**Background**

A maker of workshop equipment sells from a catalogue to small factories, laboratories and technical schools. Their staff push stacked totes between benches and stores by hand. They want an indoor autonomous load carrier: a low mobile robot that takes totes on its deck and finds its own way. The customers have no robot engineers, and their aisles are narrow.

**Goals**

- Carry 300 kg in 600 x 400 mm totes, laid lengthwise or crosswise anywhere along the deck. The load's centre lies within 25 mm of the middle line and up to 200 mm above the deck.
- Travel at 1 m/s or more with full load, and start on ramps of 3%.
- Turn round on the spot within a circle of 1,000 mm.
- Work 8 hours on one charge.
- Stop from full speed within 0.8 m on a level dry floor, wherever the load lies.
- Show its state on a display whose middle is 850 to 1,100 mm above the floor.
- Let people stop it both from standing height and from low down.

**Constraints**

- At most 900 mm long, 700 mm wide and 1,250 mm high, with the deck no higher than 300 mm.
- At most 90 kg empty.
- Worn indoor floors, sometimes damp from mopping, where the height under the wheels varies smoothly by up to 5 mm; 5 to 35 °C.
- It docks at the maker's existing charging station, whose two contacts are 60 mm apart and 80 mm above the floor.
- ISO 3691-4 for driverless trucks and ISO 13850 for emergency stops.
- 300 robots a year. Parts and labour should cost no more than €5,500 each.

The designer's answer:

Positions are in mm from the point on the floor midway between the drive wheels: x forward, y left, z up.

## What 300 kg asks of the wheels

I size for the limit, 300 + 90 = 390 kg.

- Rolling at 0.015 takes 57 N, and 0.3 m/s² takes 117 N. That is 174 N, or 7.2 N m a wheel at 82.5 mm radius.
- A 3% ramp adds 115 N. Starting on it takes 289 N, or 11.9 N m a wheel; steady climbing takes 7.1 N m.
- A crosswise tote puts the load's centre anywhere from x -155 to 85.

## Layout and grip

**1. The drive wheels stand in the middle, with a caster near each corner.** The robot's own widest sweep is the control head's lower front corner: 2 × √(425² + 143²) = 897 mm. Drive wheels 250 mm further back would make it 1,380 mm.

**2. Payload presses the drive wheels down.** On a rigid six-wheel frame, a dip under a drive wheel takes away its grip. Springs alone could never put the brakes' full 582 N on the floor. That takes 485 N on each tyre at a friction of 0.6. Two such springs push up with 970 N, more than the 883 N that an empty 90 kg robot weighs. So each side has a rocker carrying a drive wheel and a rear caster, pivoted at x -185. A small spring damper adds load when the robot is empty.

**3. The front casters share a beam that swings about the x axis.** With the two rockers it gives the frame three pivots, so a worn floor doesn't twist it. The beam allows 11.5 mm between its casters, and each rocker 10 mm up or down at its drive wheel.

With the casters trailing by 28 mm, a tyre bears its empty load, about 170 N (an estimate to be tested), plus 2,943/2 × (242 - x)/427 × 113/298. That gives 690 N with the load at the rear and 375 N with it at the front.

**4. The rocker pivots lie high, at z 127.5.** Forward braking then presses the tyres down. Braking in reverse does the opposite, so reverse is held to 0.3 m/s.

## Drives between the battery and the skin

**5. Each wheel is a direct-drive hub motor.** A geared motor would have 120 mm between wheel and battery box, which the rocker and axle clamp also need. The hub motor gives 8 N m rated and 24 N m peak, against 7.2 and 11.9 N m needed. Its 834 deg/s makes 1.2 m/s.

**6. A spring-applied 24 N m brake sits inside each hub.** Together they give 2 × 24/0.0825 = 582 N without power.

**7. The axle is fixed and hollow, in 42CrMo4, and the motor leads leave through it.** At the clamp's edge, 700 N × 50 mm on 391 mm³ gives 90 MPa. The wheel runs on two sealed 6003 bearings, 72 mm apart, behind a lip seal against damp floors.

**8. Rockers and beam are S355 plate, 10 and 12 mm thick.** I size them for a caster's full 1,960 N rating. At their screw rows, the rocker sees 1,960 × 95/763 = 244 MPa and the beam, with its caster trailing outward, 1,960 × 175/1,099 = 312 MPa, against 355.

## A low deck and a thin mast

**9. The frame is a 4 mm base plate under two rails of 30 x 30 x 2 mm tube.** The battery's handle reaches z 210, just under the rails; with these and a 3 mm deck, the top is at 250 mm. Windows in the base plate save mass.

**10. The display stands on a mast 45 mm deep at the front edge.** It leaves 640 mm of deck, enough for a tote lengthwise. A mast twice as deep would leave 595 mm, and the tote would not fit.

**11. The navigation scanner looks out of a slot at the front left corner.** It sees about 245 degrees there. At the same depth on the middle line, the slot's back wall would cut that to 215. Depth cameras look forward low down, down from the mast, and backward for docking.

## Power, stops and cables

**12. The battery is a 38.4 V, 25 Ah lithium iron phosphate pack:** 960 Wh/110 W = 8.7 hours. Two copper contacts at the rear meet the station.

**13. There is a stop button on the head and another low on each side.** With a low one on the left only, anyone caught on the right couldn't reach it. All three act through two force-guided relays on the contactor, the driver's safe torque off and the brakes.

**14. All cables run inside.** Those to the head rise in the mast. The motor leads have slack loops beside the rockers.

## Making 300 a year

The cost aim rules out a mould for the body, whose tool would have to be paid for by few robots.

- **Covers, mast and head:** mostly 1.5 mm DC01 sheet, laser-cut, folded or rolled, welded and powder coated. Corners need radii that rolls can form. The cups of the low stop buttons get a second, yellow coat behind a mask.
- **Frame:** sawn tube and laser-cut S235. Tenons space the pivot cheeks; pin holes are reamed in line after welding. The rear posts' feet are bevelled and welded through.
- **Drums, hub covers, stator hubs, pivot blocks and axle clamps:** turned or milled 6061-T6. Bearing and magnet seats are cut in one chucking.
- **Battery box, tray, service panel and computer stand:** 2.5 mm 5052 sheet, which saves mass.
- **Bought:** motor sets, brakes, bearings, casters, dampers (their springs are coiled to size), battery, driver, computer, sensors, screen and switches.

Welding moves the covers, so they don't locate themselves. Their feet have 8 mm holes for M4 screws and stand on shims of 0.5 to 4 mm.

## Assembly and service

1. Weld, ream and coat the frame.
2. Build the hub drives, then the rockers with drive, caster and damper.
3. Pin the caster beam and rockers to the frame.
4. Fit the battery box, electronics, battery and leads.
5. Shim and lower the shell, then slide on the black front.
6. Bolt on the mast, close the head, and screw down the deck.
7. Test the stops with the wheels raised, then calibrate.

Fuse, main switch, charging socket and brake release are behind a hatch that needs no tool.

## Check against the brief

- **300 kg over the deck:** strength worked out above; to be tested. With the rails' 2 mm wall, the rear posts' foot welds would be the tightest place, at an estimated 222 MPa against 235, and driving shocks need more than that 6%. So these posts have a 4 mm wall and weld, where the same bending gives 222 × 1,961/3,199 = 136 MPa. The rails above them keep their 2 mm, so the load range can't grow. Their own stress under shocks, and the fatigue of welds, rockers and beam, have to be worked out before release, and the test must include shocks.
- **Speed:** met by rating, 1.2 m/s.
- **3% ramp:** motor torque met; grip to be tested.
- **Turning circle:** met, 897 mm empty, and 2 × √(355² + 325²) = 963 mm over the corner of a crosswise tote at the rear, 25 mm off the middle.
- **8 hours:** 8.7 calculated, which leaves 960/8 - 110 = 10 W for the safety-rated scanners; to be tested. The 110 W is a planned mean, and the sum drains a new pack fully: the duty cycle and the capacity left with age and at 5 °C have to be worked out, and may call for a larger pack.
- **Stop within 0.8 m:** from 1.2 m/s, with the load at the front, 0.6 × 2 × 375 = 450 N gives 390 × 1.2²/(2 × 450) = 0.62 m. That leaves 0.18/1.2 = 0.15 s for relays and brakes to act, which must be checked against their data. To be tested.
- **Display:** met, its middle at about 995 mm.
- **Stops at two heights:** met, on the head and low on both sides.
- **Size:** met, 798 x 610 x 1,132 mm over antenna and buttons; deck at 250 mm.
- **Mass:** planned at 70 kg, though the pieces may bring it nearer 80; to be weighed.
- **Worn floors:** travel met, as 5 mm takes at most 5 + 5 = 10 of the beam's 11.5 mm and under 6 of each rocker's 10 mm; tyre grip to be tested.
- **Temperature and damp:** to be tested.
- **Charging station:** met in place, contacts 60 mm apart at 80 mm. The maker must still be asked whether its voltage and current suit the pack, and whether its contacts reach past the rear antenna, which stands out 12 mm.
- **ISO 13850:** the red buttons need a yellow background, which the white paint doesn't give. The head's button has a yellow ring 60 mm wide, and the low ones stand in yellow cups. Their function is to be tested.
- **ISO 3691-4:** missed. The scanner stops the robot through the computer, not the stop relays, so detection of people isn't safety-rated. Safety-rated scanners must replace it, one of them for the 115 degrees it can't see; slot height, power and cost have to be worked out for them. They must cut the drive and apply the brakes through safety relays of their own, which close again once the way is clear, as the stop relays wait for someone to press the reset button.
- **Cost:** not costed. Sheet work without moulds, plain tube and bought units serve it; the safety-rated scanners work against it. Quotes and labour hours have to be set against the €5,500 before release.

I accept some limits. Laden, it can't climb a sill from rest, and bends are limited to 0.5 m/s². Reaching the battery means removing 17 deck screws.

A sideways push of about 100 N on the head's top may tilt it empty, an estimate to be tested: with the casters 165 mm off the middle, 70 × 9.81 × 165/1,095 = 103 N. I don't accept that, since a person leaning there pushes as hard: feet just off the floor must catch it at the body's corners. About 260 mm off the middle they raise the push to 70 × 9.81 × 260/1,095 = 163 N, less what the lean takes; their strength and their clearance on ramps and worn floors have to be worked out.

## A carrier that can still tip or run into people

The model that follows has neither of these changes yet: safety-rated scanners and corner feet. Each of them holds up its release.

design.py (build123d, millimetres) builds the pieces and their assembly, and ends with product, the parts list, where each made piece names the folder of its shop programs. Its other words: bodies: what moves as one, the first standing still; joins: how the copies of a body hold; joints: a tree, each at 0 in the pose drawn; stops: copies that meet at the end of a range; loops: pins that close a linkage; rolls: how it runs on the floor; springs: their two ends; cables: drawn only; order: each copy with the way it comes from, and how far; show: about six seconds of the product at work; along: threaded on before the wire is fixed; bends: pressed aside as the other moves; carries: the load of its use; yearly: how many are made in a year; spec: the ratings, loads, sizes and flows of such a product; drives: what moves each axis; tools: tool points with their payload; tolerances: datums, sizes and fits that matter, by piece. Part 1 of 4:

FILE: design.py
"""Mast carrier: an indoor mobile robot for 300 kg, on a swinging beam with two front casters and on two rockers, each with a hub drive and a rear caster."""
from math import atan2, cos, degrees, hypot, radians, sin, tan

from build123d import *


SIDES = (1, -1)  # left, right
UP = (Align.CENTER, Align.CENTER, Align.MIN)
DOWN = (Align.CENTER, Align.CENTER, Align.MAX)
CLEAR = {3: 3.4, 4: 4.5, 5: 5.5, 6: 6.6, 8: 9}  # clearance holes, ISO 273
PITCH = {3: 0.5, 4: 0.7, 5: 0.8, 6: 1, 8: 1.25, 22: 1, 24: 1}
SINK = {3: 6.72, 4: 8.96}  # head diameters, ISO 10642
CLINCH_HOLE, STANDOFF_HOLE, STANDOFF_L = 5.4, 4.2, 10
PANEL_HOLE, PANEL_THREAD, PANEL_DEPTH, BARREL_D = 22.3, 22, 40, 19  # IEC 60947-5-1 mounting hole
LEAD_IN = 0.5

# Body
BODY_L, BODY_W, CORNER_R = 716, 600, 110
SKIRT_Z, DECK_Z = 25, 250
SKIN, BRACKET_T, ALLOY_T, TAPPED_T, DECK_T, DECK_GAP, SEAM = 1.5, 2, 2.5, 3, 3, 1.5, 2  # threads in sheet are one diameter long
CORNER_X, CORNER_Y = BODY_L / 2 - CORNER_R, BODY_W / 2 - CORNER_R
UNDER_DECK = DECK_Z - DECK_T
NOSE_X, NOSE_Z = 191, 100
SLOT_WALL_T, SLOT_Z0, SLOT_Z1 = 2, 146, 201
SLOT_X = NOSE_X + SEAM + SLOT_WALL_T
LIGHT_Z, LIGHT_H, LIGHT_ARC = 222, 18, 57
LENS_T, LENS_H, LENS_ARC = 2, 26, 76
RIM_T, RIM_W, RIM_R, NOSE_RIM_Y = 3, 20, 75, 112
RIM_HOLE, RIM_NUT = 7, (11, 14, 5)  # the caged nuts float 1.5 each way
SIDE_SCREWS = [(x, s * 289) for x in (-134, -2) for s in SIDES]
REAR_SCREWS = [(-347, y) for y in (-202, 0, 202)]
NOSE_SCREWS = [(199, 289), (347, 138)]
LIGHT_SCREW_X, LIGHT_SCREW_Y, LIGHT_SCREW_PITCH = (292, -310), 250, 28
LIGHT_LEG_X, LIGHT_LEG_W, LIGHT_LEG_H, LIGHT_NOSE = -30, 60, 33, 6
LIGHT_BOARD, LIGHT_BOARD_DROP, LIGHT_BOARD_HOLES = (58, 20), 20, [(-24, 0), (24, 0)]
EYE_Z, EYE_L, EYE_H, EYE_LAP = 66, 92, 18, 5
HATCH_X, HATCH_Z, HATCH_L, HATCH_H, HATCH_R, HATCH_GAP = -145, 115, 140, 90, 5, 1
HATCH_LAP, HATCH_LEDGE, HATCH_NOTCH = 11, 4, (14, 20)
HATCH_MAGNETS, MAGNET_D = [(8 - HATCH_L / 2, s * (HATCH_H / 2 - 8)) for s in SIDES], 6
HINGE_INSET, HINGE_PLAY, HINGE_PIN_D, KNUCKLE_D, KNUCKLE_L = 16, 0.2, 4, 8, 15
HINGE_GRIP = 2 * (KNUCKLE_L + HINGE_PLAY)
HATCH_SWING = round(2 * degrees(atan2(HINGE_INSET, SKIN + KNUCKLE_D / 2)))
CLIP_D, CLIP_T, CLIP_GROOVE = 3.2, 0.6, 0.65  # DIN 6799
CUP_X, CUP_Z, CUP_D, CUP_DEPTH, CUP_WALL = 150, 110, 64, 32, 2  # 15 for fingers round the mushroom, which stands 5 proud for a palm
CUP_HOLE = CUP_D + 0.1
RESET_X, RESET_Z = -70, 215
FOOT_TAB, FOOT_TAB_HOLE, FOOT_TAB_X = (48, 36), 37, (200, -235)
# Shell and nose are welded, so neither is located by its own sizes: each foot and ear floats 2 each way under a wide washer, and stands on a shim
# of 0.5 to 4, chosen with a gauge on the rails so that the rims lie level with them. The seams are 2 wide, and 3 is left round the base plate.
FOOT_TAB_T, FOOT_TAB_BORE, COVER_SHIM_D, COVER_SHIM_T, WIDE_WASHER_D, WIDE_WASHER_T = 3, 8, 18, 2, 12, 1
CHARGE_Z, CHARGE_BLOCK, CHARGE_PITCH, CHARGE_WINDOW = 80, (140, 50, 8), 60, (46, 36, 8)
CHARGE_BLOCK_R, CONTACT, CONTACT_R, CONTACT_SEAT, CONTACT_PLAY = 8, (40, 30, 3), 5, 1, 0.4
NUT_H, CABLE_LUG_T, CABLE_LUG_L, CABLE_LUG_D = 3.2, 0.8, 16, 4.4
CHARGE_SCREWS = [(a * 61, b * 15) for a in SIDES for b in SIDES]
LIDAR_OUT, LIDAR_W, LIDAR_PLUG_Z, LIDAR_WAY = 60, 77, 157, (130, 161)
LIDAR = Location((CORNER_X, CORNER_Y), 45) * Pos(LIDAR_OUT, 0)
LIDAR_HOLES = [(a * 31, b * 31) for a in SIDES for b in SIDES]
WIRE_WAY = 20  # passes a USB plug
ANTENNA_D, ANTENNA_H, ANTENNA_HOLE, FRONT_ANTENNA = 20, 12, 14, (60, 805)
REAR_ANTENNA = (-130, 200)
REAR_EYE_Z, REAR_EYE_L, CAMERA_STANDOFF_L = 212, 84, 25

# Frame
BASE_Z, BASE_T, BASE_GAP = 26, 4, 3
BASE_TOP = BASE_Z + BASE_T
TUBE, TUBE_WALL, REAR_POST_WALL, TUBE_R, VENT = 30, 2, 4, 3, 6  # the rear posts' feet are bevelled and welded through
RAIL_Y, RAIL_X0, RAIL_X1 = 165, -330, 335
RAIL_Z = UNDER_DECK - TUBE
PLATE_T = 6
# The frame stands on three pivots: those of the two rockers, and that of the beam which shares the front load between its two casters.
# Load chart: 300 kg with its centre from x -165 to 95 and 30 to either side, which is wherever the totes fit on the deck, and up to 240 above it;
# on the middle line, 80 kg from x -290 to 250. With 300 kg no start or stop lifts the front casters, and on a level floor no caster bears more than
# 1,650 N of its 1,960. Laden, bends are taken at 0.5 m/s2 at most, which keeps both tyres loaded.
PIVOT_X, CASTER_X, POST_X, STUB_Y, REAR_TUBE_X, FRONT_TUBE_X = -185, 270, 170, 65, -180, 265
CASTER_H, CASTER_WHEEL_D, CASTER_TRAIL, CASTER_SWING, CASTER_WINDOW = 100, 75, 28, 79, 36
CASTER_TREAD, CASTER_CROWN = (8, 30), 2.5  # the treads' edges and rise: hard crowned treads scrub little, so the tyres can swing the laden casters from rest
CASTER_PLATE = (85, 100, 6)
CASTER_HOLES = [(a * 30, b * 40) for a in SIDES for b in SIDES]
CHEEK_GAP = 69.4  # 0.7 of play beside each bush
CAP_X, CAP, CAP_TIP, CAP_Z = 48, (38, 94), 30, 136  # a cap lies this far either side of the pivot; the post stands on the front one
CHEEK_LEG_W, CHEEK_CROWN, CHEEK_TAIL = 42, 19, (12, 4)  # the leg stands forward, out of the caster's swing; the tail clears the rocker
CARRIER_X, ARM_TOP = POST_X + TUBE, 91
BEAM_W, BEAM_T, BEAM_EAR, BEAM_SWING = 40, 12, 24, 2  # one caster may stand 11.5 higher than the other
BEAM_PAD, BEAM_STOP, BEAM_CHEEK_Z = (40, 24, 10), 2.7, 70  # the pads centre the beam with 100 N m a degree; squeezed 10%, and 33% where an ear meets the cheeks
BATTERY_LEDGE = 13
BASE_WINDOWS = [(136, 238, 70, 84), (136, -238, 70, 84), (-150, -252, 100, 56), (-180, 0, 56, 100), (-266, 0, 64, 120), (CASTER_X, 0, 50, 120)]  # lightening: middle, length and width
TENON_W, TENON_PLAY = 24, 0.2  # tenons in the base plate and the cap space the cheeks for welding
MAST_PLATE_T, MAST_PLATE_X1 = 8, 354
DECK_PAD, DECK_PAD_HOLE = (30, 26), 19
PAD_SCREWS = [(x, s * (RAIL_Y + TUBE / 2 + DECK_PAD_HOLE)) for x in (-202, -40, 120) for s in SIDES]
FLOOR_SCREWS = [(POST_X, s * RAIL_Y + k * (TUBE / 2 + DECK_PAD_HOLE)) for s in SIDES for k in SIDES]
LIFT_TAPS = [(-15, s * RAIL_Y) for s in SIDES]  # two M6 knobs screwed in here jack the deck off the rails and carry it

# Rocker and suspension
# The pivot lies high, so that braking presses the tyre down. Springs included, a tyre bears 170 N empty, 470 N with 300 kg in the middle and 365 N
# with it against the mast. At a friction of 0.6 the laden robot then stops from 1.2 m/s in 0.47 and 0.57 m, and from 0.3 m/s in reverse in 0.06;
# the tyres pass at least 395 N of thrust, and hold it on a 6% slope. At full speed the lidar's stop field reaches 1.2 m ahead of the body.
WHEEL_D, TRACK, TYRE_W = 165, 480, 50
AXLE_Z = WHEEL_D / 2
ROCKER_T, ROCKER_W, ROCKER_NOSE, ROCKER_SWING = 10, 64, 26, 3.1  # 10 up and down at the drive wheel
ROCKER_TOP = CASTER_H + ROCKER_T
BLOCK_L, BLOCK_H, BLOCK_BORE = 50, 32, 17.5
PIVOT_Z, BEAM_PIVOT_Z = ROCKER_TOP + BLOCK_BORE, CASTER_H - BLOCK_BORE
BLOCK_SCREWS, BLOCK_DOWELS = [(a * 18, b * 22) for a in SIDES for b in SIDES], [(-18, 0), (18, 0)]
BLOCK_TAP, BLOCK_DRILL, DOWEL_D, DOWEL_L, DOWEL_DEPTH = 15, 19, 5, 16, 10
DOWEL_SEAT, BUSH_GRIP = DOWEL_D - 0.02, 0.04
DOWEL_SLOT = (DOWEL_D + 1, DOWEL_D + 0.06)  # the first dowel of a pair locates; the second only clocks, in a slot along the line between them
DOWEL_FLANK = 0.02  # each flank of the slot may lie this far from its place
PIN_D, PIN_PLAY, PIN_HEAD_D, PIN_HEAD_T, PIN_KEEPER, PIN_TAIL = 16, 0.04, 38, 5, 13.5, 4
PIN_GRIP, PIN_CENTRE = CHEEK_GAP + 2 * PLATE_T, 3
BUSH_D, BUSH_L, BUSH_FLANGE_D, BUSH_FLANGE_T = 20, 20, 27, 2
CLAMP_L, CLAMP_W, CLAMP_H, CLAMP_GROOVE_W, CLAMP_GROOVE_H = 46, 50, 17, 17.1, 7
CLAMP_SCREWS, CLAMP_DOWELS = [(a * 16, b * 17) for a in SIDES for b in SIDES], [(-16, 0), (16, 0)]
BUFFER_X, BUFFER_H = 100, 20  # they touch when the damper has used 5.8 of its 10
ROCKER_WINDOW_X = PIVOT_X - BUFFER_X + 30  # lightening, just ahead of the rear buffer's seat
BUFFER_HOLES, ROCKER_DOWELS = [(BUFFER_X, 0)], [*CLAMP_DOWELS, *((x + PIVOT_X, y) for x, y in BLOCK_DOWELS)]
LUG_T, LUG_W, LUG_H, LUG_R, LUG_GAP, LUG_HOLE = 4, 30, 14, 10, 12, 8.2
DAMPER_TOP, DAMPER_FOOT = (25, RAIL_Z - LUG_H), (-45, ROCKER_TOP + LUG_H)
DAMPER_RUN, DAMPER_DROP = DAMPER_FOOT[0] - DAMPER_TOP[0], DAMPER_TOP[1] - DAMPER_FOOT[1]
DAMPER_L = hypot(DAMPER_RUN, DAMPER_DROP)
SPRING_SEAT, SPRING_D, SPRING_WIRE, SPRING_COILS, SPRING_FREE = 20, 32, 3, 6, 90
SPRING_L = DAMPER_L - 2 * SPRING_SEAT
SEAT_D, SEAT_T, SEAT_THREAD, SEAT_THREAD_Z = 34, 6, 24, (12, 28)  # spring and screwed seat pass over the body's eye

# Hub drive, along its axis from the drum's open face outward
HUB_Y = (TRACK - TYRE_W) / 2
BEARING_BORE, BEARING_D, BEARING_W, BEARING_RELIEF = 17, 35, 10, 29  # 6003
BEARING_SEAT = BEARING_D - 0.02  # N6 for the turning outer rings, which go in with retaining compound: tight up to 67 C, and bonded beyond
SHIM_T = 0.5  # chosen at assembly: the outboard shim places the drum, the inboard one sets the end play
TYRE_GLUE, SEAL_GRIP = 0.2, 0.2
DRUM_D, DRUM_BORE, DRUM_STEP_D, DRUM_LIP_D, DRUM_FLOOR, DRUM_FACE = 142, 126, 122, 146, 64, 71
DRUM_LIP, DRUM_FACE_D = 3, 132
DOME_D, DOME_TOP_D, DRUM_L, DRUM_RELIEF = 48, 42, 78, 1.5
COVER_PCD, COVER_SCREWS, COVER_ODD, COVER_TAP, COVER_DRILL = 134, 6, 10, 10, 13  # one screw is 10 degrees out of step, so the cover fits one way
COVER_T, COVER_SPIGOT, COVER_BOSS_D, COVER_BOSS, SEAL_D, SEAL_W = 4, 2, 48, 16, 30, 7
STACK_Z0, STACK_Z1, STATOR_D, STATOR_BORE, YOKE_D, SLOTS, POLES = 8, 40, 114, 78, 86, 27, 30
HUB_Z0, HUB_FLANGE_D, HUB_ROOM_D, WEB_Z0, WEB_Z1, BRAKE_ROOM_D = 6, 82, 62, 20, 35, 72
BRAKE_D, BRAKE_FOOT_D, BRAKE_Z0, BRAKE_Z1, BRAKE_PCD, BRAKE_WAY = 110, 70, 45, 63, 50, (21, 10)
DISC_D, DISC_Z0, DISC_Z1, BRAKE_GAP, ROTOR_D, ROTOR_PCD = 100, 57, 60, 0.1, 68, 60
PHASE_WAY_W, PHASE_WAY_H = 12, 7
CLOCK_TURN, CLOCK_D, CLOCK_L, CLOCK_PROUD = 120, 3, 6, 1.4  # pins clock stator, magnets and encoder ring, and so set the commutation
CLOCK_SEAT, CLOCK_NOTCH, STATOR_CLOCK_Z, MAGNET_CLOCK_Z = CLOCK_D - 0.02, CLOCK_D + 0.1, STACK_Z0 + 4, STACK_Z1 - 3
ENCODER_D, ENCODER_PCD, ENCODER_RING_BORE, ENCODER_RING_D, ENCODER_PILOT, PCB_T = 76, 70, 44, 54, 1, 1.6
AXLE_END, AXLE_FLAT_END, AXLE_FLATS, AXLE_BORE, AXLE_BORE_END = -76, -25, 15, 10, 18.5
AXLE_STEP_D, AXLE_COLLAR_D, AXLE_COLLAR_Z, AXLE_SEAT_D, AXLE_NECK_D, PRESS = 22, 26, 4, 22, 21.9, 0.03
CIRCLIP_D, CIRCLIP_T, CIRCLIP_GROOVE = 21, 1.2, 1.3  # DIN 471
WAY_Z, WAY_L, KEY_W, KEY_L, KEY_DEPTH, KEYWAY_TO = 11.5, 14, 6, 14, 3.5, 13.8  # DIN 6885 key
GLUE, GROMMET_GRIP, GROMMET_BARB = 0.06, 0.3, 1.6

# Battery bay and electronics
# The battery lifts straight out between the rails, after the clamp's two screws and its three plugs; no lead crosses it.
BATTERY, BATTERY_X, HANDLE = (270, 180, 145), 35, (25, 120, 32)
BOX_PLAY, BOX_TOP, BOX_FLANGE, BOX_LIP_W, BOX_LIP_H, BOX_RELIEF = 2.5, 150, 28, 80, 30, 3  # 0.5 is left beside each pad
BOX_L, BOX_W, BOX_H = BATTERY[0] + 2 * BOX_PLAY, BATTERY[1] + 2 * BOX_PLAY, BOX_TOP - BASE_TOP
BOX_X0, BOX_X1, BOX_STEP_X, BOX_LOW = -260, 148, -25, 70  # from the battery's middle; the high walls shut the contactor off from the wheels
BOX_SCREWS = [(x, s * 65) for x in (BOX_X0 + 9, -BOX_L / 2 - 9, BOX_X1 - 7) for s in SIDES]
BRIM_Y, BAR_X, BAR_W = 110, -10, 30
TRAY_SCREWS, BAR_SCREWS = [(x, s * BRIM_Y) for x in (-215, -135) for s in SIDES], [(BAR_X, s * BRIM_Y) for s in SIDES]
FOAM, FOAM_Y, PAD, PAD_X, PAD_Z = (28, 70, 6), 52, (70, 20, 2), 80, 55
BAR_Z = BASE_TOP + ALLOY_T + BATTERY[2] + 0.75 * FOAM[2]
TRAY_X0, TRAY_X1, TRAY_W, TRAY_SLOT = -334, -122, 292, (100, 42)
TRAY_TOP = BOX_TOP + ALLOY_T
COMPUTER, COMPUTER_AT, COMPUTER_Z = (110, 130, 42), (97, -100), 88
COMPUTER_HOLES = [(a * 42, b * 73) for a in SIDES for b in SIDES]
COMPUTER_STAND, COMPUTER_STAND_SCREWS = (156, 170, 19), [(-68, -13), (68, -13)]
DRIVER, DRIVER_X = (96, 150, 31), -174
DRIVER_HOLES = [(a * 42, b * 83) for a in SIDES for b in SIDES]
RESERVE, RESERVE_AT, RESERVE_HOLES = (105, 22, 45), (85, 112), [(-61, 0), (61, 0)]
PLUG_L, PLUG_SEAT, TRUNK_Z, TIE_Z = 11, 5, 208, 213
PLUG_SIZES = {"power": (8, 16), "charge": (5, 10), "motor": (9, 19), "encoder": (13, 4), "signal": (11, 8), "supply": (7, 7), "usb": (12, 6), "video": (16, 7), "antenna": (8,)}
TIE, TRUNK_TIE, TIE_BASE = (16, 7), (17, 10.5), 1.5  # inside width and depth
TIE_Y, RAIL_TIE_X, RAIL_TIE_Z, BOX_TIE, MAST_TIE = 125, (-100, 10, 100, 215, -290), 229, (-75, 92), (-3, 935)
INNER_TIES = 2  # the rails' inner faces have only the first two
# Sockets: the kind of plug, and the place on the unit's face
DRIVER_PORTS = {"control": ("signal", -32, 1, 14), "left encoder": ("encoder", -12, 1, 21), "left motor": ("motor", 6, 1, 14),
                "power": ("power", 26, -1, 14), "right encoder": ("encoder", -12, -1, 21), "right motor": ("motor", 6, -1, 14)}
COMPUTER_PORTS = {name: (kind, 45 - 18 * k, 1, z) for z, row in (
    (13, (("front camera", "usb"), ("head camera", "usb"), ("screen", "video"), ("usb", "usb"), ("front antenna", "antenna"), ("touch", "usb"))),
    (28, (("lidar", "usb"), ("rear antenna", "antenna"), ("rear camera", "usb"), ("serial", "signal"), ("supply", "supply")))) for k, (name, kind) in enumerate(row)}
BATTERY_PORTS = {"battery": ("power", -115, 0), "battery data": ("signal", -115, -30), "charge": ("charge", -115, -60)}
BOARD, BOARD_X, BOARD_Y = (100, 120), -281, 83
BOARD_Z = BOX_TOP + STANDOFF_L
BOARD_HOLES = [(a * 45.5, b * 55.5) for a in SIDES for b in SIDES]
BOARD_COLUMN, BOARD_ROW = 43, 53
CONTROL_PORTS = {**{name: (x, BOARD_ROW) for name, x in (("rear left light", -34), ("release", -18), ("reset", 2), ("side stop", 19), ("front left light", 34))},
                 **{name: (x, -BOARD_ROW) for name, x in (("rear right light", -34), ("front right light", -22), ("supply", -3), ("right stop", 8), ("contactor", 18), ("serial", 33))},
                 **{name: (BOARD_COLUMN, y) for name, y in (("left brake", 43), ("right brake", 33), ("reserve", 22), ("head stop", 8), ("buzzer", -6), ("driver", -21), ("battery", -36))}}
POWER_PORTS = {"battery": (-28, 49), "charge": (19, 53), "dock": (33, 53), "control": (-18, -51), "computer": (12, -49), "screen": (29, -49)}
CONTACTOR_AT, CONTACTOR_HOLES, CONTACTOR_H = (-128, 0), [(0, -29), (0, 29)], 58
SERVICE_X, SERVICE_Y, SERVICE_W, SERVICE_H, SERVICE_FOOT, SERVICE_WING, SERVICE_RELIEF = -156, 272, 112, 130, 55, 52, 7
SERVICE_SCREWS = [(-35, -47), (35, -47)]
FUSE_AT, SWITCH_AT, SOCKET_AT, RELEASE_AT = (8, 66), (30, 104), (-34, 66), (-14, 104)
CAMERA, CAMERA_EAR, CAMERA_HOLES = (90, 25, 25), (114, 3), [(-51, 0), (51, 0)]
CAMERA_X, CAMERA_PLUG, CAMERA_STAND = 327, -33, (120, 52, 28)
CAMERA_STAND_SCREWS = [(-19, -40), (-19, 40)]
STAND_X = CAMERA_X - TAPPED_T
STAND_HOLES = [(STAND_X - x, y) for x, y in CAMERA_STAND_SCREWS]  # the stand's foot points forward, under the camera

# Mast
MAST_X0, MAST_X1, MAST_W = 311, 356, 165
FOOT_X0, FOOT_X1, FOOT_W, FOOT_T, FOOT_R = 285, 358, 212, 4, 10
MAST_Z0 = DECK_Z + FOOT_T
FOOT_NOTCH = (FOOT_W + 4 * SEAM, SEAM)  # in the nose's top edge, under the foot
FOOT_SCREWS = [(x, s * y) for x, y in ((316, 92), (340, 92), (292, 44)) for s in SIDES]
GUSSET_L, GUSSET_H, GUSSET_T, GUSSET_PITCH, GUSSET_TIP = 25, 40, 3, 66, 2
FLARE_Z, FLARE_ANGLE = 849, 33
MAST_TOP, MAST_EAR_X, MAST_EAR_Z = 1016, 415, 940
MAST_WAY_X, MAST_WAY_D, SHIM_WAY_D = 332, 28, 35
MAST_HOLES = [(x - MAST_WAY_X, y) for x, y in FOOT_SCREWS]
WINDOW_AT, WINDOW, WINDOW_R, GLASS, SHELF_W = 46, (118, 29), 4, (134, 41, 2), 28
SHELF_DEPTH = SKIN + CAMERA[2]
USB_Y, USB_Z, USB_PITCH, USB_MOUTH = 26, 905, 29, (15, 8)

# Head
HEAD_X, HEAD_Z, HEAD_W, HEAD_H, HEAD_D, HEAD_R, HEAD_LEAN = 343, 895, 294, 200, 85, 25, 15
LEAN = tan(radians(HEAD_LEAN))
HEAD_SLOPE = HEAD_H / cos(radians(HEAD_LEAN))
HEAD_GAP = 0.25
HEAD_FRAME_W, HEAD_FRAME_T, HEAD_NOTCH = 17, 3, MAST_W + 2.5
HEAD_SCREWS = [(a * 133, b * 89) for a in SIDES for b in SIDES] + [(0, 93)]
BUTTON_X, BUTTON_Y = 328, 83
GRILLE_X, GRILLE_PITCH, GRILLE_RISE, GRILLE_SLOT = 21, 5, 10.7, (6, 1.5)
GRILLE_COLUMNS = [(39, 10), (38, 10), (37, 11), (41, 10), (45, 10), (43, 10), (42, 11), (46, 10), (49, 10)]  # lowest slot, count
GRILLE = [(GRILLE_X + k * GRILLE_PITCH - (z + n * GRILLE_RISE) * LEAN, z + n * GRILLE_RISE) for k, (z, count) in enumerate(GRILLE_COLUMNS) for n in range(count)]
SPEAKER, SPEAKER_AT = (48, 120, 20), (41, 93)
SCREEN_GLASS, SCREEN_CASE, SCREEN_BACK, GASKET_T = (250, 162, 2), (232, 146), 18, 2
SCREEN_CLAMP, SCREEN_CLAMP_LAP, SCREEN_SCREWS = (100, 28), 16, [(-35, 0), (35, 0)]
SCREEN_SCREW_Y = SCREEN_CASE[1] / 2 - SCREEN_CLAMP_LAP / 2
SCREEN_PORTS = {"video": (0, 0), "supply": (-20, 0), "touch": (-40, 0), "left": (60, 0), "right": (-60, 0)}

# Cargo
TOTE_W, TOTE_L, TOTE_H, TOTE_FOOT, TOTE_RIM, TOTE_WALL = 385, 562, 165, 8, 15, 2.5
TOTE_BAND, TOTE_RIBS, TOTE_SIDE_RIBS, TOTE_GRIP_W, TOTE_GRIP_Z, TOTE_GRIP_RIB = 141, (66, 123), (70, 140, 210), 120, 115, 133
TOTE_AT, TOTE_TURN, TOTES = (14, 6), -2.8, 3
COIL_D, COIL_WIRE, COIL_TURNS, COIL_LAYERS = 215, 7, 10, 4
COIL_H = COIL_WIRE * (1 + 0.8 * (COIL_LAYERS - 1))


def ring(d, count, start=0):
    """Places on a bolt circle."""
    return [(d / 2 * cos(radians(start + k * 360 / count)), d / 2 * sin(radians(start + k * 360 / count))) for k in range(count)]


def shifted(points, x, y=0):
    return [(u + x, v + y) for u, v in points]


def mirrored(points):
    return [(x, s * y) for x, y in points for s in SIDES]


def plan(inset):
    """The body's outline, moved inward."""
    with BuildSketch(mode=Mode.PRIVATE) as outline:
        RectangleRounded(BODY_L - 2 * inset, BODY_W - 2 * inset, CORNER_R - inset)
    return outline.sketch


def half_section(points):
    """A turned piece's half section, from (diameter, z) points."""
    with BuildSketch(Plane.XZ, mode=Mode.PRIVATE) as section:
        with BuildLine():
            Polyline([(d / 2, z) for d, z in points], close=True)
        make_face()
    return section.sketch


def folded(plane, points, t, side):
    """The section of a folded sheet: points run along one face, the metal lies to that side, and inner radii equal the thickness."""
    path = [Vector(p) for p in points]
    ways = [(b - a).normalized() for a, b in zip(path, path[1:])]
    across = [Vector(-w.Y, w.X) * side * t for w in ways]
    other = [path[0] + across[0], *(p + (a + b) / (1 + a.dot(b) / t ** 2) for p, a, b in zip(path[1:], across, across[1:])), path[-1] + across[-1]]
    with BuildSketch(plane, mode=Mode.PRIVATE) as section:
        with BuildLine():
            Polyline([*path, *other[::-1]], close=True)
        make_face()
        for near, far, a, b in zip(path[1:], other[1:], ways, ways[1:]):
            inner, outer = (far, near) if a.cross(b).Z * side > 0 else (near, far)
            fillet(section.vertices().sort_by_distance(inner)[0], t)
            fillet(section.vertices().sort_by_distance(outer)[0], 2 * t)
    return section.sketch


def holes(points, d):
    """Round holes in the sketch at hand."""
    with Locations(*points):
        Circle(d / 2, mode=Mode.SUBTRACT)


# ---------------------------------------------------------------- frame

BASE_TAPS = [*mirrored([(x, BODY_W / 2 - SKIN - FOOT_TAB_HOLE) for x in FOOT_TAB_X]), (SKIN + FOOT_TAB_HOLE - BODY_L / 2, 0),
             *shifted(BOX_SCREWS, BATTERY_X), *shifted(SERVICE_SCREWS, SERVICE_X, SERVICE_Y), *shifted(CONTACTOR_HOLES, *CONTACTOR_AT),
             *shifted(COMPUTER_STAND_SCREWS, *COMPUTER_AT), *shifted(RESERVE_HOLES, *RESERVE_AT)]


def make_base_plate():
    wheel_room, damper_room = WHEEL_D + 8, DAMPER_TOP[0] + 17
    with BuildPart() as plate:
        with BuildSketch():
            add(plan(SKIN + BASE_GAP))
            with BuildSketch(mode=Mode.PRIVATE) as bay:
                with Locations((damper_room, RAIL_Y)):
                    Rectangle(CASTER_X + damper_room, CHEEK_GAP, align=(Align.MAX, Align.CENTER))
                with Locations((PIVOT_X + CAP_X, RAIL_Y)):
                    Rectangle(TENON_W + TENON_PLAY, PIN_GRIP + TENON_PLAY)
                with Locations((0, RAIL_Y)):
                    RectangleRounded(wheel_room, BODY_W, 6, align=(Align.CENTER, Align.MIN))
                with Locations((CASTER_X, RAIL_Y), (-CASTER_X, RAIL_Y)):
                    Circle(CASTER_SWING)
            add([bay.sketch, bay.sketch.mirror(Plane.XZ)], mode=Mode.SUBTRACT)
            with Locations((BATTERY_X, 0)):  # lightening, closed by the battery box
                RectangleRounded(BATTERY[0] - 2 * BATTERY_LEDGE, BATTERY[1] - 2 * BATTERY_LEDGE, 20, mode=Mode.SUBTRACT)
            for x, y, length, width in BASE_WINDOWS:
                with Locations((x, y)):
                    RectangleRounded(length, width, 10, mode=Mode.SUBTRACT)
            with Locations((CASTER_X, 0)), GridLocations(CHEEK_GAP + PLATE_T, 0, 2, 1):
                Rectangle(PLATE_T + TENON_PLAY, TENON_W + TENON_PLAY, mode=Mode.SUBTRACT)
            holes(mirrored([(CARRIER_X, STUB_Y), (POST_X, RAIL_Y)]), VENT)
            holes(BASE_TAPS, 4)
            holes(STAND_HOLES, CLEAR[3])
        extrude(amount=BASE_T)
    return plate.part


def tube(length, wall=TUBE_WALL):
    with BuildPart(mode=Mode.PRIVATE) as piece:
        with BuildSketch():
            RectangleRounded(TUBE, TUBE, TUBE_R)
            RectangleRounded(TUBE - 2 * wall, TUBE - 2 * wall, TUBE_R - TUBE_WALL, mode=Mode.SUBTRACT)
        extrude(amount=length)
    return piece.part


RAIL_L, CROSS_L, CARRIER_L, ARM_L = RAIL_X1 - RAIL_X0, 2 * RAIL_Y - TUBE, 2 * RAIL_Y + TUBE, 100
FRONT_POST_L, REAR_POST_L, STUB_L = RAIL_Z - BASE_TOP, RAIL_Z - CAP_Z - PLATE_T, CASTER_H - BASE_TOP


def make_rail():
    return tube(RAIL_L)


def make_cross_tube():
    with BuildPart() as piece:
        add(tube(CROSS_L))
        with Locations(Plane.YZ.offset(TUBE / 2)), Locations((0, CROSS_L / 2)):  # weld vent
            Hole(VENT / 2, 2 * TUBE_WALL)
    return piece.part


def make_beam_carrier():
    return tube(CARRIER_L)


def make_front_post():
    return tube(FRONT_POST_L)


def make_rear_post():
    return tube(REAR_POST_L, REAR_POST_WALL)


def make_caster_arm():
    return tube(ARM_L)


def make_stub():
    return tube(STUB_L)


BEAM_TAPS = [p for s in SIDES for p in shifted(CASTER_HOLES, 0, s * RAIL_Y)]
BEAM_SCREWS, BEAM_DOWELS = [(y, x) for x, y in BLOCK_SCREWS], [(y, x) for x, y in BLOCK_DOWELS]


def make_caster_beam():
    side = [(BEAM_W / 2, CASTER_PLATE[1] / 2 - RAIL_Y), (ROCKER_W / 2, -BLOCK_L / 2), (ROCKER_W / 2, BLOCK_L / 2), (BEAM_W / 2, RAIL_Y - CASTER_PLATE[1] / 2)]
    with BuildPart() as beam:
        with BuildSketch() as outline:
            Polygon(*side, *[(-x, -y) for x, y in side], align=None)
            with Locations(*mirrored([(0, STUB_Y)])):
                Rectangle(PIN_GRIP, BEAM_EAR)
            with Locations(*mirrored([(0, RAIL_Y)])):
                RectangleRounded(*CASTER_PLATE[:2], 8)
            fillet(outline.vertices().filter_by(lambda v: abs(v.X) < ROCKER_W / 2 - 1), BEAM_T / 2)
            holes(mirrored([(0, RAIL_Y)]), CASTER_WINDOW)
            holes(BEAM_TAPS, 8)
            holes(BEAM_SCREWS, CLEAR[6])
            holes(BEAM_DOWELS, DOWEL_SEAT)
        extrude(amount=BEAM_T)
    return beam.part


def make_beam_cheek():  # it hangs on both arms by its horns, whose tops stop the beam
    leg, inner, horn = TENON_W / 2 + 5, STUB_Y - TUBE / 2, STUB_Y + BEAM_EAR / 2
    side = [(TENON_W / 2, BASE_Z), (TENON_W / 2, BASE_TOP), (leg, BASE_TOP), (leg, BEAM_CHEEK_Z), (inner, BEAM_CHEEK_Z), (inner, ARM_TOP), (horn, ARM_TOP),
            (horn, CASTER_H - BEAM_STOP), (inner, CASTER_H - BEAM_STOP), (leg, BEAM_PIVOT_Z + CHEEK_CROWN)]
    with BuildPart() as cheek:
        with BuildSketch():
            with Locations((0, -BEAM_PIVOT_Z)):
                Polygon(*side, *[(-y, z) for y, z in side[::-1]], align=None)
            holes([(0, 0)], PIN_D)
            holes([(0, -PIN_KEEPER)], 5)
        extrude(amount=PLATE_T)
    return cheek.part


def make_beam_pad():
    with BuildPart() as pad:
        Box(*BEAM_PAD, align=UP)
    return pad.part


def make_pivot_cheek():
    foot, shoulder, end, root = BASE_TOP - PIVOT_Z, CAP_Z - PIVOT_Z, CAP_X + CAP[0] / 2, CAP_X - CAP[0] / 2
    with BuildPart() as cheek:
        with BuildSketch():
            Polygon((end - CHEEK_LEG_W, foot), (end, foot), (end, shoulder), (root - 3, shoulder), (root / 2, CHEEK_CROWN), (-root / 2, CHEEK_CROWN), (3 - root, shoulder),
                    (-end, shoulder), (-end, -CHEEK_TAIL[1]), (-root, -CHEEK_TAIL[0]), (-CHEEK_CROWN, -CHEEK_TAIL[0]), (end - CHEEK_LEG_W, foot / 2), align=None)
            with Locations((CAP_X, (foot + shoulder) / 2)):
                Rectangle(TENON_W, shoulder - foot + 2 * BASE_T)
            holes([(0, 0)], PIN_D)
            holes([(PIN_KEEPER, 0)], 5)
        extrude(amount=PLATE_T)
    return cheek.part


def make_pivot_cap():
    side = [(BUFFER_X + CAP_TIP / 2, CAP_TIP / 2), *((CAP_X + a * CAP[0] / 2, CAP[1] / 2) for a in SIDES)]
    with BuildPart() as cap:
        with BuildSketch() as outline:
            Polygon(*side, *[(x, -y) for x, y in side[::-1]], align=None)
            fillet(outline.vertices(), 4)
            with Locations(*mirrored([(CAP_X, (CHEEK_GAP + PLATE_T) / 2)])):
                Rectangle(TENON_W + TENON_PLAY, PLATE_T + TENON_PLAY, mode=Mode.SUBTRACT)
            holes([(CAP_X, 0)], VENT)
            holes(BUFFER_HOLES, 6)
        extrude(amount=PLATE_T)
    return cap.part


def make_mast_plate():
    rear = FRONT_TUBE_X + TUBE / 2 - MAST_WAY_X
    with BuildPart() as plate:
        with BuildSketch():
            with Locations((rear, 0)):
                Rectangle(RAIL_X1 - MAST_WAY_X - rear, CROSS_L, align=(Align.MIN, Align.CENTER))
                Rectangle(MAST_PLATE_X1 - MAST_WAY_X - rear, FOOT_W, align=(Align.MIN, Align.CENTER))
            holes([(0, 0)], MAST_WAY_D)
            holes(MAST_HOLES, 5)
        extrude(amount=MAST_PLATE_T)
    return plate.part


def make_mast_shim():
    with BuildPart() as shim:
        with BuildSketch() as outline:
            with Locations((FOOT_X0 - MAST_WAY_X, 0)):
                Rectangle(MAST_PLATE_X1 - FOOT_X0, FOOT_W, align=(Align.MIN, Align.CENTER))
            fillet(outline.vertices().group_by(Axis.X)[0], FOOT_R)
            holes(MAST_HOLES, CLEAR[5])
            holes([(0, 0)], SHIM_WAY_D)
        extrude(amount=DECK_T)
    return shim.part


def make_deck_pad():
    with BuildPart() as pad:
        with BuildSketch() as outline:
            Rectangle(*DECK_PAD, align=(Align.MIN, Align.CENTER))
            fillet(outline.vertices().group_by(Axis.X)[-1], 6)
            holes([(DECK_PAD_HOLE, 0)], 4)
        extrude(amount=PLATE_T)
    return pad.part


def make_damper_lug():
    with BuildPart() as lug:
        with BuildSketch():
            with Locations((0, -LUG_H)):
                Trapezoid(LUG_W, LUG_H, degrees(atan2(LUG_H, LUG_W / 2 - LUG_R)), align=(Align.CENTER, Align.MIN))
            Circle(LUG_R)
            holes([(0, 0)], LUG_HOLE)
        extrude(amount=LUG_T)
    return lug.part


# ---------------------------------------------------------------- rockers

def make_rocker():
    with BuildPart() as rocker:
        with BuildSketch():
            with Locations((-CASTER_X, 0)):
                RectangleRounded(CASTER_X + ROCKER_NOSE, ROCKER_W, 6, align=(Align.MIN, Align.CENTER))
                RectangleRounded(*CASTER_PLATE[:2], 8)
            holes([(ROCKER_WINDOW_X, 0)], CASTER_WINDOW)
            holes(CLAMP_SCREWS, 6)
            holes(shifted(BLOCK_SCREWS, PIVOT_X), CLEAR[6])
            holes(ROCKER_DOWELS, DOWEL_SEAT)
            holes(shifted(CASTER_HOLES, -CASTER_X), 8)
        extrude(amount=ROCKER_T)
    return rocker.part


def make_pivot_block():
    with BuildPart() as block:
        Box(BLOCK_L, ROCKER_W, BLOCK_H, align=DOWN)
        with Locations((0, 0, -BLOCK_BORE)):
            Cylinder(BUSH_D / 2, ROCKER_W, rotation=(90, 0, 0), mode=Mode.SUBTRACT)
        chamfer(block.edges().filter_by(GeomType.CIRCLE), LEAD_IN)
        with Locations(*BLOCK_SCREWS):
            Hole(6 / 2, BLOCK_TAP)
            Hole((6 - PITCH[6]) / 2, BLOCK_DRILL)
        with Locations(BLOCK_DOWELS[0]):
            Hole(DOWEL_D / 2, DOWEL_DEPTH)
        with BuildSketch(), Locations(BLOCK_DOWELS[1]):
            SlotOverall(*DOWEL_SLOT)
        extrude(amount=-DOWEL_DEPTH, mode=Mode.SUBTRACT)
    return block.part


PIN_OUTLINE = [(PIN_HEAD_D - 2 * LEAD_IN, -PIN_HEAD_T), (PIN_HEAD_D, LEAD_IN - PIN_HEAD_T), (PIN_HEAD_D, 0), (PIN_D - PIN_PLAY, 0),
               (PIN_D - PIN_PLAY, PIN_GRIP), (PIN_D - PIN_PLAY - PIN_TAIL, PIN_GRIP + PIN_TAIL)]


def make_pivot_pin():
    with BuildPart() as pin:
        revolve(half_section([(0, -PIN_HEAD_T), *PIN_OUTLINE, (0, PIN_GRIP + PIN_TAIL)]), Axis.Z)
        with Locations((PIN_KEEPER, 0)):
            Hole(CLEAR[5] / 2, PIN_HEAD_T)
        with Locations((0, 0, PIN_GRIP + PIN_TAIL)):  # centre hole
            Cone(0, PIN_CENTRE * tan(radians(30)), PIN_CENTRE, align=DOWN, mode=Mode.SUBTRACT)
    return pin.part


def make_axle_clamp():
    with BuildPart() as clamp:
        with BuildSketch():
            Rectangle(CLAMP_L, CLAMP_W)
            holes(CLAMP_SCREWS, CLEAR[6])
            holes(CLAMP_DOWELS[:1], DOWEL_D)
            with Locations(CLAMP_DOWELS[1]):
                SlotOverall(*DOWEL_SLOT, mode=Mode.SUBTRACT)
        extrude(amount=-CLAMP_H)
        Box(CLAMP_GROOVE_W, CLAMP_W, CLAMP_GROOVE_H, align=DOWN, mode=Mode.SUBTRACT)
    return clamp.part


def make_pivot_bush():
    with BuildPart() as bush:
        revolve(half_section([(PIN_D, BUSH_FLANGE_T), (BUSH_FLANGE_D - 2, BUSH_FLANGE_T), (BUSH_FLANGE_D, BUSH_FLANGE_T - 1), (BUSH_FLANGE_D, 0), (BUSH_D + BUSH_GRIP, 0),
                              (BUSH_D + BUSH_GRIP, BUSH_FLANGE_T - BUSH_L + LEAD_IN), (BUSH_D - 2 * LEAD_IN, BUSH_FLANGE_T - BUSH_L), (PIN_D, BUSH_FLANGE_T - BUSH_L)]), Axis.Z)
    return bush.part


def make_buffer():
    with BuildPart() as buffer:
        revolve(half_section([(0, PLATE_T), (6, PLATE_T), (6, 0), (25, 0), (25, 3 - BUFFER_H), (20, -BUFFER_H), (0, -BUFFER_H)]), Axis.Z)
    return buffer.part


def damper_eye():
    """An eye at the origin, with its neck along z."""
    with BuildPart(mode=Mode.PRIVATE) as eye:
        with BuildSketch(Plane.XZ):
            Circle(LUG_R - 1)
            Rectangle(12, SPRING_SEAT, align=(Align.CENTER, Align.MIN))
            holes([(0, 0)], 8.05)
        extrude(amount=LUG_GAP / 2 - 0.2, both=True)
    return eye.part


def make_damper_body():
    with BuildPart() as body:
        add(damper_eye())
        with Locations((0, 0, SEAT_THREAD_Z[0])):
            Cylinder(SEAT_THREAD / 2, SEAT_THREAD_Z[1] - SEAT_THREAD_Z[0], align=UP)
        with Locations((0, 0, SPRING_SEAT)):
            Cylinder(11, 48, align=UP)
        with Locations((0, 0, SPRING_SEAT + 48)):
            Hole(8.1 / 2, 44)
    return body.part


def make_damper_rod():
    with BuildPart() as rod:
        add(damper_eye())
        with Locations((0, 0, SPRING_SEAT)):
            Cylinder(SEAT_D / 2, 4, align=DOWN)
            Cylinder(SPRING_D / 2 - SPRING_WIRE - 0.5, 4, align=UP)
            Cylinder(8 / 2, 48, align=UP)
    return rod.part


def make_damper_seat():
    with BuildPart() as seat:
        with BuildSketch():
            Circle(SEAT_D / 2)
            holes([(0, 0)], SEAT_THREAD)
            with PolarLocations(SEAT_D / 2, 4, 45):  # for a hook spanner
                Rectangle(3, 4, mode=Mode.SUBTRACT)
        extrude(amount=-SEAT_T)
    return seat.part


def make_damper_spring():
    with BuildPart() as spring:
        Cylinder(SPRING_D / 2, SPRING_L, align=UP)
        Hole(SPRING_D / 2 - SPRING_WIRE)
    return spring.part


def make_caster_plate():
    with BuildPart() as plate:
        with BuildSketch(Plane.XY.offset(CASTER_H)):
            RectangleRounded(*CASTER_PLATE[:2], 8)
            holes(CASTER_HOLES, CLEAR[8])
        extrude(amount=-CASTER_PLATE[2])
        revolve(half_section([(0, 94), (58, 94), (58, 86), (16, 86), (16, 82), (24, 82), (24, 79), (0, 79)]), Axis.Z)
    return plate.part


def make_caster_fork():
    axle = (-CASTER_TRAIL, CASTER_WHEEL_D / 2)
    with BuildPart() as fork:
        with BuildSketch(Plane.XZ):
            Polygon((-27, 78), (axle[0] - 15, axle[1]), (axle[0] + 11, axle[1] - 10), (24, 78), align=None)
            with Locations(axle):
                Circle(15)
            holes([axle], 12.06)
        extrude(amount=7, both=True)
        revolve(half_section([(0, 77), (54, 77), (58, 79), (58, 85.95), (16.06, 85.95), (16.06, 82.05), (24.4, 82.05), (24.4, 78.8), (0, 78.8)]), Axis.Z)
    return fork.part


def make_caster_wheels():
    (inner, outer), edge = CASTER_TREAD, CASTER_WHEEL_D / 2 - CASTER_CROWN
    with BuildPart() as wheels:
        revolve(half_section([(0, 0), (12, 0), (12, 7.2), (24, 7.2), (24, inner), (2 * edge, inner), (2 * edge, outer), (56, outer), (52, 26), (26, 26), (24, outer), (0, outer)]), Axis.Z)
        with BuildSketch(Plane.XZ):
            with BuildLine():
                ThreePointArc((edge, inner), (CASTER_WHEEL_D / 2, (inner + outer) / 2), (edge, outer))
                Line((edge, outer), (edge, inner))
            make_face()
        revolve(axis=Axis.Z)
        mirror(about=Plane.XY)
    return wheels.part


# ---------------------------------------------------------------- hub drives

AXLE_TIP, INBOARD_STOP, OUTBOARD_STOP = DRUM_FLOOR + BEARING_W, COVER_SPIGOT + SHIM_T, DRUM_FLOOR - SHIM_T
AXLE_INBOARD = [(BEARING_BORE - 2, AXLE_END), (BEARING_BORE, AXLE_END + 1), (BEARING_BORE, INBOARD_STOP), (AXLE_STEP_D, INBOARD_STOP),
                (AXLE_STEP_D, AXLE_COLLAR_Z), (AXLE_COLLAR_D, AXLE_COLLAR_Z)]
AXLE_OUTBOARD = [(AXLE_COLLAR_D, WEB_Z0), (AXLE_SEAT_D + PRESS, WEB_Z0), (AXLE_SEAT_D + PRESS, WEB_Z1), (AXLE_NECK_D, WEB_Z1 + 1), (AXLE_NECK_D, OUTBOARD_STOP),
                 (BEARING_BORE, OUTBOARD_STOP), (BEARING_BORE, AXLE_TIP - LEAD_IN), (BEARING_BORE - 2 * LEAD_IN, AXLE_TIP)]
KEY_Z = (WEB_Z0 + WEB_Z1) / 2

def make_axle():
    with BuildPart() as axle:
        revolve(half_section([(0, AXLE_BORE_END), (AXLE_BORE, AXLE_BORE_END), (AXLE_BORE, AXLE_END), *AXLE_INBOARD, *AXLE_OUTBOARD, (0, AXLE_TIP)]), Axis.Z)
        with Locations((0, 0, WEB_Z1)):
            add(washer(CIRCLIP_D, AXLE_COLLAR_D, CIRCLIP_GROOVE), mode=Mode.SUBTRACT)
        with Locations(*[(0, s * (AXLE_FLATS / 2 + 2), AXLE_FLAT_END) for s in SIDES]):
            Box(BEARING_BORE, 4, AXLE_FLAT_END - AXLE_END, align=DOWN, mode=Mode.SUBTRACT)
        with BuildSketch(Plane.YZ):  # the leads come out here
            with Locations((0, WAY_Z)):
                SlotOverall(WAY_L, AXLE_BORE, rotation=90)
        extrude(amount=AXLE_COLLAR_D, mode=Mode.SUBTRACT)
        with BuildSketch(Plane.YZ.offset(AXLE_SEAT_D / 2 - KEY_DEPTH)):
            with Locations((0, KEY_Z)):
                SlotOverall(KEY_L, KEY_W, rotation=90)
        extrude(amount=KEY_W, mode=Mode.SUBTRACT)
    return axle.part


def make_axle_grommet():
    with BuildPart() as bush:
        revolve(half_section([(AXLE_BORE - 1, -1.5), (AXLE_FLATS - 2, -1.5), (AXLE_FLATS - 2, 0), (AXLE_BORE + GROMMET_GRIP, 0), (AXLE_BORE + GROMMET_GRIP, 8), (AXLE_BORE - 1, 8)]), Axis.Z)
    return bush.part


def make_slot_grommet():
    with BuildPart() as guard:
        with BuildSketch(Plane.YZ.offset(AXLE_BORE / 2 + 0.5)):
            SlotOverall(WAY_L + GROMMET_GRIP, AXLE_BORE + GROMMET_GRIP, rotation=90)
            SlotOverall(WAY_L - 1, AXLE_BORE - 1, rotation=90, mode=Mode.SUBTRACT)
        extrude(amount=(AXLE_COLLAR_D - AXLE_BORE) / 2)
    return guard.part


def make_circlip():  # DIN 471
    with BuildPart() as clip:
        with BuildSketch():
            Circle(26 / 2)
            with Locations((-12.6, 0)):
                RectangleRounded(4.2, 11, 2)
            holes([(0, 0)], CIRCLIP_D)
            holes(mirrored([(-12.6, 3.4)]), 2)
            Rectangle(20, 2.4, align=(Align.MAX, Align.CENTER), mode=Mode.SUBTRACT)
        extrude(amount=CIRCLIP_T)
    return clip.part


def make_bearing_shim():
    return washer(BEARING_BORE + 0.1, AXLE_STEP_D, SHIM_T)


def make_key():
    with BuildPart() as key:
        with BuildSketch(Plane.YZ):
            SlotOverall(KEY_L, KEY_W, rotation=90)
        extrude(amount=KEY_W)
    return key.part


HUB_OUTSIDE = [(HUB_FLANGE_D, HUB_Z0), (HUB_FLANGE_D, STACK_Z0), (STATOR_BORE - GLUE, STACK_Z0), (STATOR_BORE - GLUE, STACK_Z1 - LEAD_IN), (STATOR_BORE - GLUE - 2 * LEAD_IN, STACK_Z1)]
HUB_OUTBOARD = [(BRAKE_ROOM_D, STACK_Z1), (BRAKE_ROOM_D, WEB_Z1), (AXLE_SEAT_D, WEB_Z1)]
HUB_INBOARD = [(AXLE_SEAT_D, WEB_Z0 + LEAD_IN), (AXLE_SEAT_D + 2 * LEAD_IN, WEB_Z0), (HUB_ROOM_D, WEB_Z0), (HUB_ROOM_D, HUB_Z0)]
BRAKE_SCREWS, ENCODER_SCREWS, ROTOR_SCREWS = ring(BRAKE_PCD, 3, 60), ring(ENCODER_PCD, 3, 60), ring(ROTOR_PCD, 3)
COVER_HOLES = ring(COVER_PCD, 1, COVER_ODD) + ring(COVER_PCD, COVER_SCREWS)[1:]
RADIAL = Rot(0, 0, CLOCK_TURN) * Location(Plane.YZ)  # its z points outward through the clocking pins, its y along the axle
STATOR_CLOCK, MAGNET_CLOCK, RING_CLOCK = RADIAL * Pos(0, STATOR_CLOCK_Z, STATOR_BORE / 2), RADIAL * Pos(0, MAGNET_CLOCK_Z, DRUM_BORE / 2), ring(ENCODER_RING_D, 1, CLOCK_TURN)
ENCODER_TAP, ENCODER_DRILL, BRAKE_WAY_D = 7, 9, 4.5


def make_stator_hub():
    with BuildPart() as hub:
        revolve(half_section([*HUB_OUTSIDE, *HUB_OUTBOARD, *HUB_INBOARD]), Axis.Z)
        with Locations((0, 0, WEB_Z0)):
            Box(KEYWAY_TO, KEY_W, WEB_Z1 - WEB_Z0, align=(Align.MIN, Align.CENTER, Align.MIN), mode=Mode.SUBTRACT)
        with Locations(Plane.XY.offset(WEB_Z1)):
            with Locations(*BRAKE_SCREWS):
                Hole(CLEAR[4] / 2, WEB_Z1 - WEB_Z0)
            with Locations(BRAKE_WAY):
                Hole(BRAKE_WAY_D / 2, WEB_Z1 - WEB_Z0)
        with Locations(Plane.XY.offset(HUB_Z0)), Locations(*ENCODER_SCREWS):
            Cylinder(3 / 2, ENCODER_TAP, align=UP, mode=Mode.SUBTRACT)
            Cylinder((3 - PITCH[3]) / 2, ENCODER_DRILL, align=UP, mode=Mode.SUBTRACT)
        with Locations((HUB_FLANGE_D / 2, 0, HUB_Z0)):  # the winding's leads come in here
            Box(HUB_FLANGE_D / 2, PHASE_WAY_W, PHASE_WAY_H, align=UP, mode=Mode.SUBTRACT)
        with Locations(STATOR_CLOCK):
            Hole(CLOCK_SEAT / 2, 2 * CLOCK_L)
    return hub.part


DRUM_OUTSIDE = [(DRUM_D - 2 * LEAD_IN, 0), (DRUM_D, LEAD_IN), (DRUM_D, TYRE_W), (DRUM_LIP_D, TYRE_W)]
DRUM_FRONT = [(DRUM_LIP_D, TYRE_W + DRUM_LIP), (DRUM_FACE_D, TYRE_W + 2 * DRUM_LIP), (DRUM_FACE_D, DRUM_FACE - 3), (DRUM_FACE_D - 6, DRUM_FACE), (DOME_D, DRUM_FACE), (DOME_TOP_D, DRUM_L)]
DRUM_INSIDE = [(BEARING_RELIEF, AXLE_TIP + DRUM_RELIEF), (BEARING_RELIEF, AXLE_TIP), (BEARING_SEAT, AXLE_TIP), (BEARING_SEAT, DRUM_FLOOR + LEAD_IN), (BEARING_D + 2 * LEAD_IN, DRUM_FLOOR),
               (DRUM_STEP_D, DRUM_FLOOR), (DRUM_STEP_D, STACK_Z1), (DRUM_BORE, STACK_Z1), (DRUM_BORE, LEAD_IN), (DRUM_BORE + 2 * LEAD_IN, 0)]


def make_drum():
    with BuildPart() as drum:
        revolve(half_section([*DRUM_OUTSIDE, *DRUM_FRONT, (0, DRUM_L), (0, AXLE_TIP + DRUM_RELIEF), *DRUM_INSIDE]), Axis.Z)
        with Locations(*COVER_HOLES):
            Cylinder(4 / 2, COVER_TAP, align=UP, mode=Mode.SUBTRACT)
            Cylinder((4 - PITCH[4]) / 2, COVER_DRILL, align=UP, mode=Mode.SUBTRACT)
        with Locations(Plane.XY.offset(DRUM_FACE)), Locations(*ROTOR_SCREWS):
            CounterSinkHole(CLEAR[4] / 2, SINK[4] / 2, DRUM_FACE - DRUM_FLOOR, 90)
        with Locations(MAGNET_CLOCK):
            Cylinder(CLOCK_SEAT / 2, 3 * CLOCK_L, mode=Mode.SUBTRACT)
    return drum.part


COVER_SEAT = COVER_SPIGOT - BEARING_W
COVER_BACK = [(COVER_BOSS_D - 2, -COVER_BOSS), (COVER_BOSS_D, 1 - COVER_BOSS), (COVER_BOSS_D, -COVER_T), (DRUM_D - 2 * LEAD_IN, -COVER_T), (DRUM_D, LEAD_IN - COVER_T)]
COVER_FRONT = [(DRUM_D, 0), (DRUM_BORE - GLUE, 0), (DRUM_BORE - GLUE, COVER_SPIGOT - LEAD_IN), (DRUM_BORE - GLUE - 2 * LEAD_IN, COVER_SPIGOT),
               (ENCODER_RING_BORE - GLUE, COVER_SPIGOT), (ENCODER_RING_BORE - GLUE, COVER_SPIGOT + ENCODER_PILOT)]
COVER_BEARING = [(BEARING_D + 2 * LEAD_IN, COVER_SPIGOT + ENCODER_PILOT), (BEARING_SEAT, COVER_SPIGOT + ENCODER_PILOT - LEAD_IN), (BEARING_SEAT, COVER_SEAT), (BEARING_RELIEF - 1, COVER_SEAT)]
COVER_SEAL = [(BEARING_RELIEF - 1, SEAL_W - COVER_BOSS), (SEAL_D, SEAL_W - COVER_BOSS), (SEAL_D, LEAD_IN - COVER_BOSS), (SEAL_D + 2 * LEAD_IN, -COVER_BOSS)]


def make_hub_cover():
    with BuildPart() as cover:
        revolve(half_section([*COVER_BACK, *COVER_FRONT, *COVER_BEARING, *COVER_SEAL]), Axis.Z)
        with Locations(*COVER_HOLES):
            Hole(CLEAR[4] / 2)
        with Locations(*RING_CLOCK):
            Hole(CLOCK_SEAT / 2)
    return cover.part


def washer(bore, d, t):
    with BuildPart(mode=Mode.PRIVATE) as piece:
        Cylinder(d / 2, t, align=UP)
        Hole(bore / 2)
    return piece.part


def make_stator():
    with BuildPart() as stator:
        with BuildSketch(Plane.XY.offset(STACK_Z0)):
            Circle(STATOR_D / 2)
            Circle(STATOR_D / 2 - 2, mode=Mode.SUBTRACT)
            with PolarLocations(STATOR_D / 2, SLOTS, 180 / SLOTS):
                Rectangle(6, 2.4, mode=Mode.SUBTRACT)
            with PolarLocations(YOKE_D / 2 - 1, SLOTS):
                Rectangle((STATOR_D - YOKE_D) / 2, 5, align=(Align.MIN, Align.CENTER))
            Circle(YOKE_D / 2)
            Circle(STATOR_BORE / 2, mode=Mode.SUBTRACT)
            with PolarLocations(STATOR_BORE / 2, 1, CLOCK_TURN):
                Rectangle(CLOCK_NOTCH, CLOCK_NOTCH, mode=Mode.SUBTRACT)
        extrude(amount=STACK_Z1 - STACK_Z0)
    return stator.part


def make_winding():
    with BuildPart() as coil:
        with BuildSketch(Plane.YZ.offset(YOKE_D / 2 + 0.5)):
            with Locations((0, (STACK_Z0 + STACK_Z1) / 2)):
                RectangleRounded(9.6, STACK_Z1 - STACK_Z0 + 8, 4)
                Rectangle(5, STACK_Z1 - STACK_Z0, mode=Mode.SUBTRACT)
        extrude(amount=11)
    with BuildPart() as winding:
        with PolarLocations(0, SLOTS):
            add(coil.part)
        with Locations((0, 0, STACK_Z0 - 4.6)):  # phase connections
            add(washer(YOKE_D + 4, YOKE_D + 10, 2))
    return winding.part


def make_magnet_ring():
    with BuildPart() as magnets:
        with BuildSketch(Plane.XY.offset(STACK_Z0)):
            Circle((DRUM_BORE - GLUE) / 2)
            Circle(STATOR_D / 2 + 0.5, mode=Mode.SUBTRACT)
            with PolarLocations(STATOR_D / 2, POLES):
                Rectangle(6, 1, mode=Mode.SUBTRACT)
        extrude(amount=STACK_Z1 - STACK_Z0)
        with Locations(MAGNET_CLOCK):
            Box(CLOCK_NOTCH, 2 * CLOCK_NOTCH, CLOCK_NOTCH, mode=Mode.SUBTRACT)
    return magnets.part


def make_tyre():
    with BuildPart() as tyre:
        Cylinder(WHEEL_D / 2, TYRE_W, align=UP)
        fillet(tyre.edges().filter_by(GeomType.CIRCLE), 6)
        Hole((DRUM_D + TYRE_GLUE) / 2)
    return tyre.part


def make_brake():  # a closed unit whose maker sets the air gap; its springs, coil and armature are inside
    with BuildPart() as brake:
        revolve(half_section([(34, WEB_Z1), (BRAKE_FOOT_D, WEB_Z1), (BRAKE_FOOT_D, BRAKE_Z0), (BRAKE_D, BRAKE_Z0), (BRAKE_D, BRAKE_Z1 - 1), (BRAKE_D - 2, BRAKE_Z1),
                              (ROTOR_D + 2, BRAKE_Z1), (ROTOR_D + 2, DISC_Z1 + BRAKE_GAP), (DISC_D + 2, DISC_Z1 + BRAKE_GAP), (DISC_D + 2, DISC_Z0 - BRAKE_GAP),
                              (ROTOR_D + 2, DISC_Z0 - BRAKE_GAP), (ROTOR_D + 2, DISC_Z0 - 1), (34, DISC_Z0 - 1)]), Axis.Z)
        with Locations(Plane.XY.offset(WEB_Z1)), Locations(*BRAKE_SCREWS):
            Cylinder(4 / 2, 8, align=UP, mode=Mode.SUBTRACT)
    return brake.part


def make_brake_rotor():  # the screws hold only its hub; the friction disc floats on the hub's splines, which aren't drawn
    with BuildPart() as rotor:
        revolve(half_section([(BEARING_D + 15, DISC_Z0), (DISC_D, DISC_Z0), (DISC_D, DISC_Z1), (ROTOR_D, DISC_Z1), (ROTOR_D, DRUM_FLOOR), (BEARING_D + 15, DRUM_FLOOR)]), Axis.Z)
        with Locations(Plane.XY.offset(DRUM_FLOOR)), Locations(*ROTOR_SCREWS):
            Hole(4 / 2)
    return rotor.part


def make_encoder_board():
    with BuildPart() as board:
        add(washer(34, ENCODER_D, PCB_T))
        with Locations(*ENCODER_SCREWS):
            Hole(CLEAR[3] / 2)
        with Locations((ENCODER_D / 2, 0)):  # the winding's leads pass here
            Box(20, PHASE_WAY_W, PCB_T, align=UP, mode=Mode.SUBTRACT)
        with Locations((*BRAKE_WAY, PCB_T)):  # its own lead is potted in
            Cylinder(3, 5, align=UP)
    return board.part
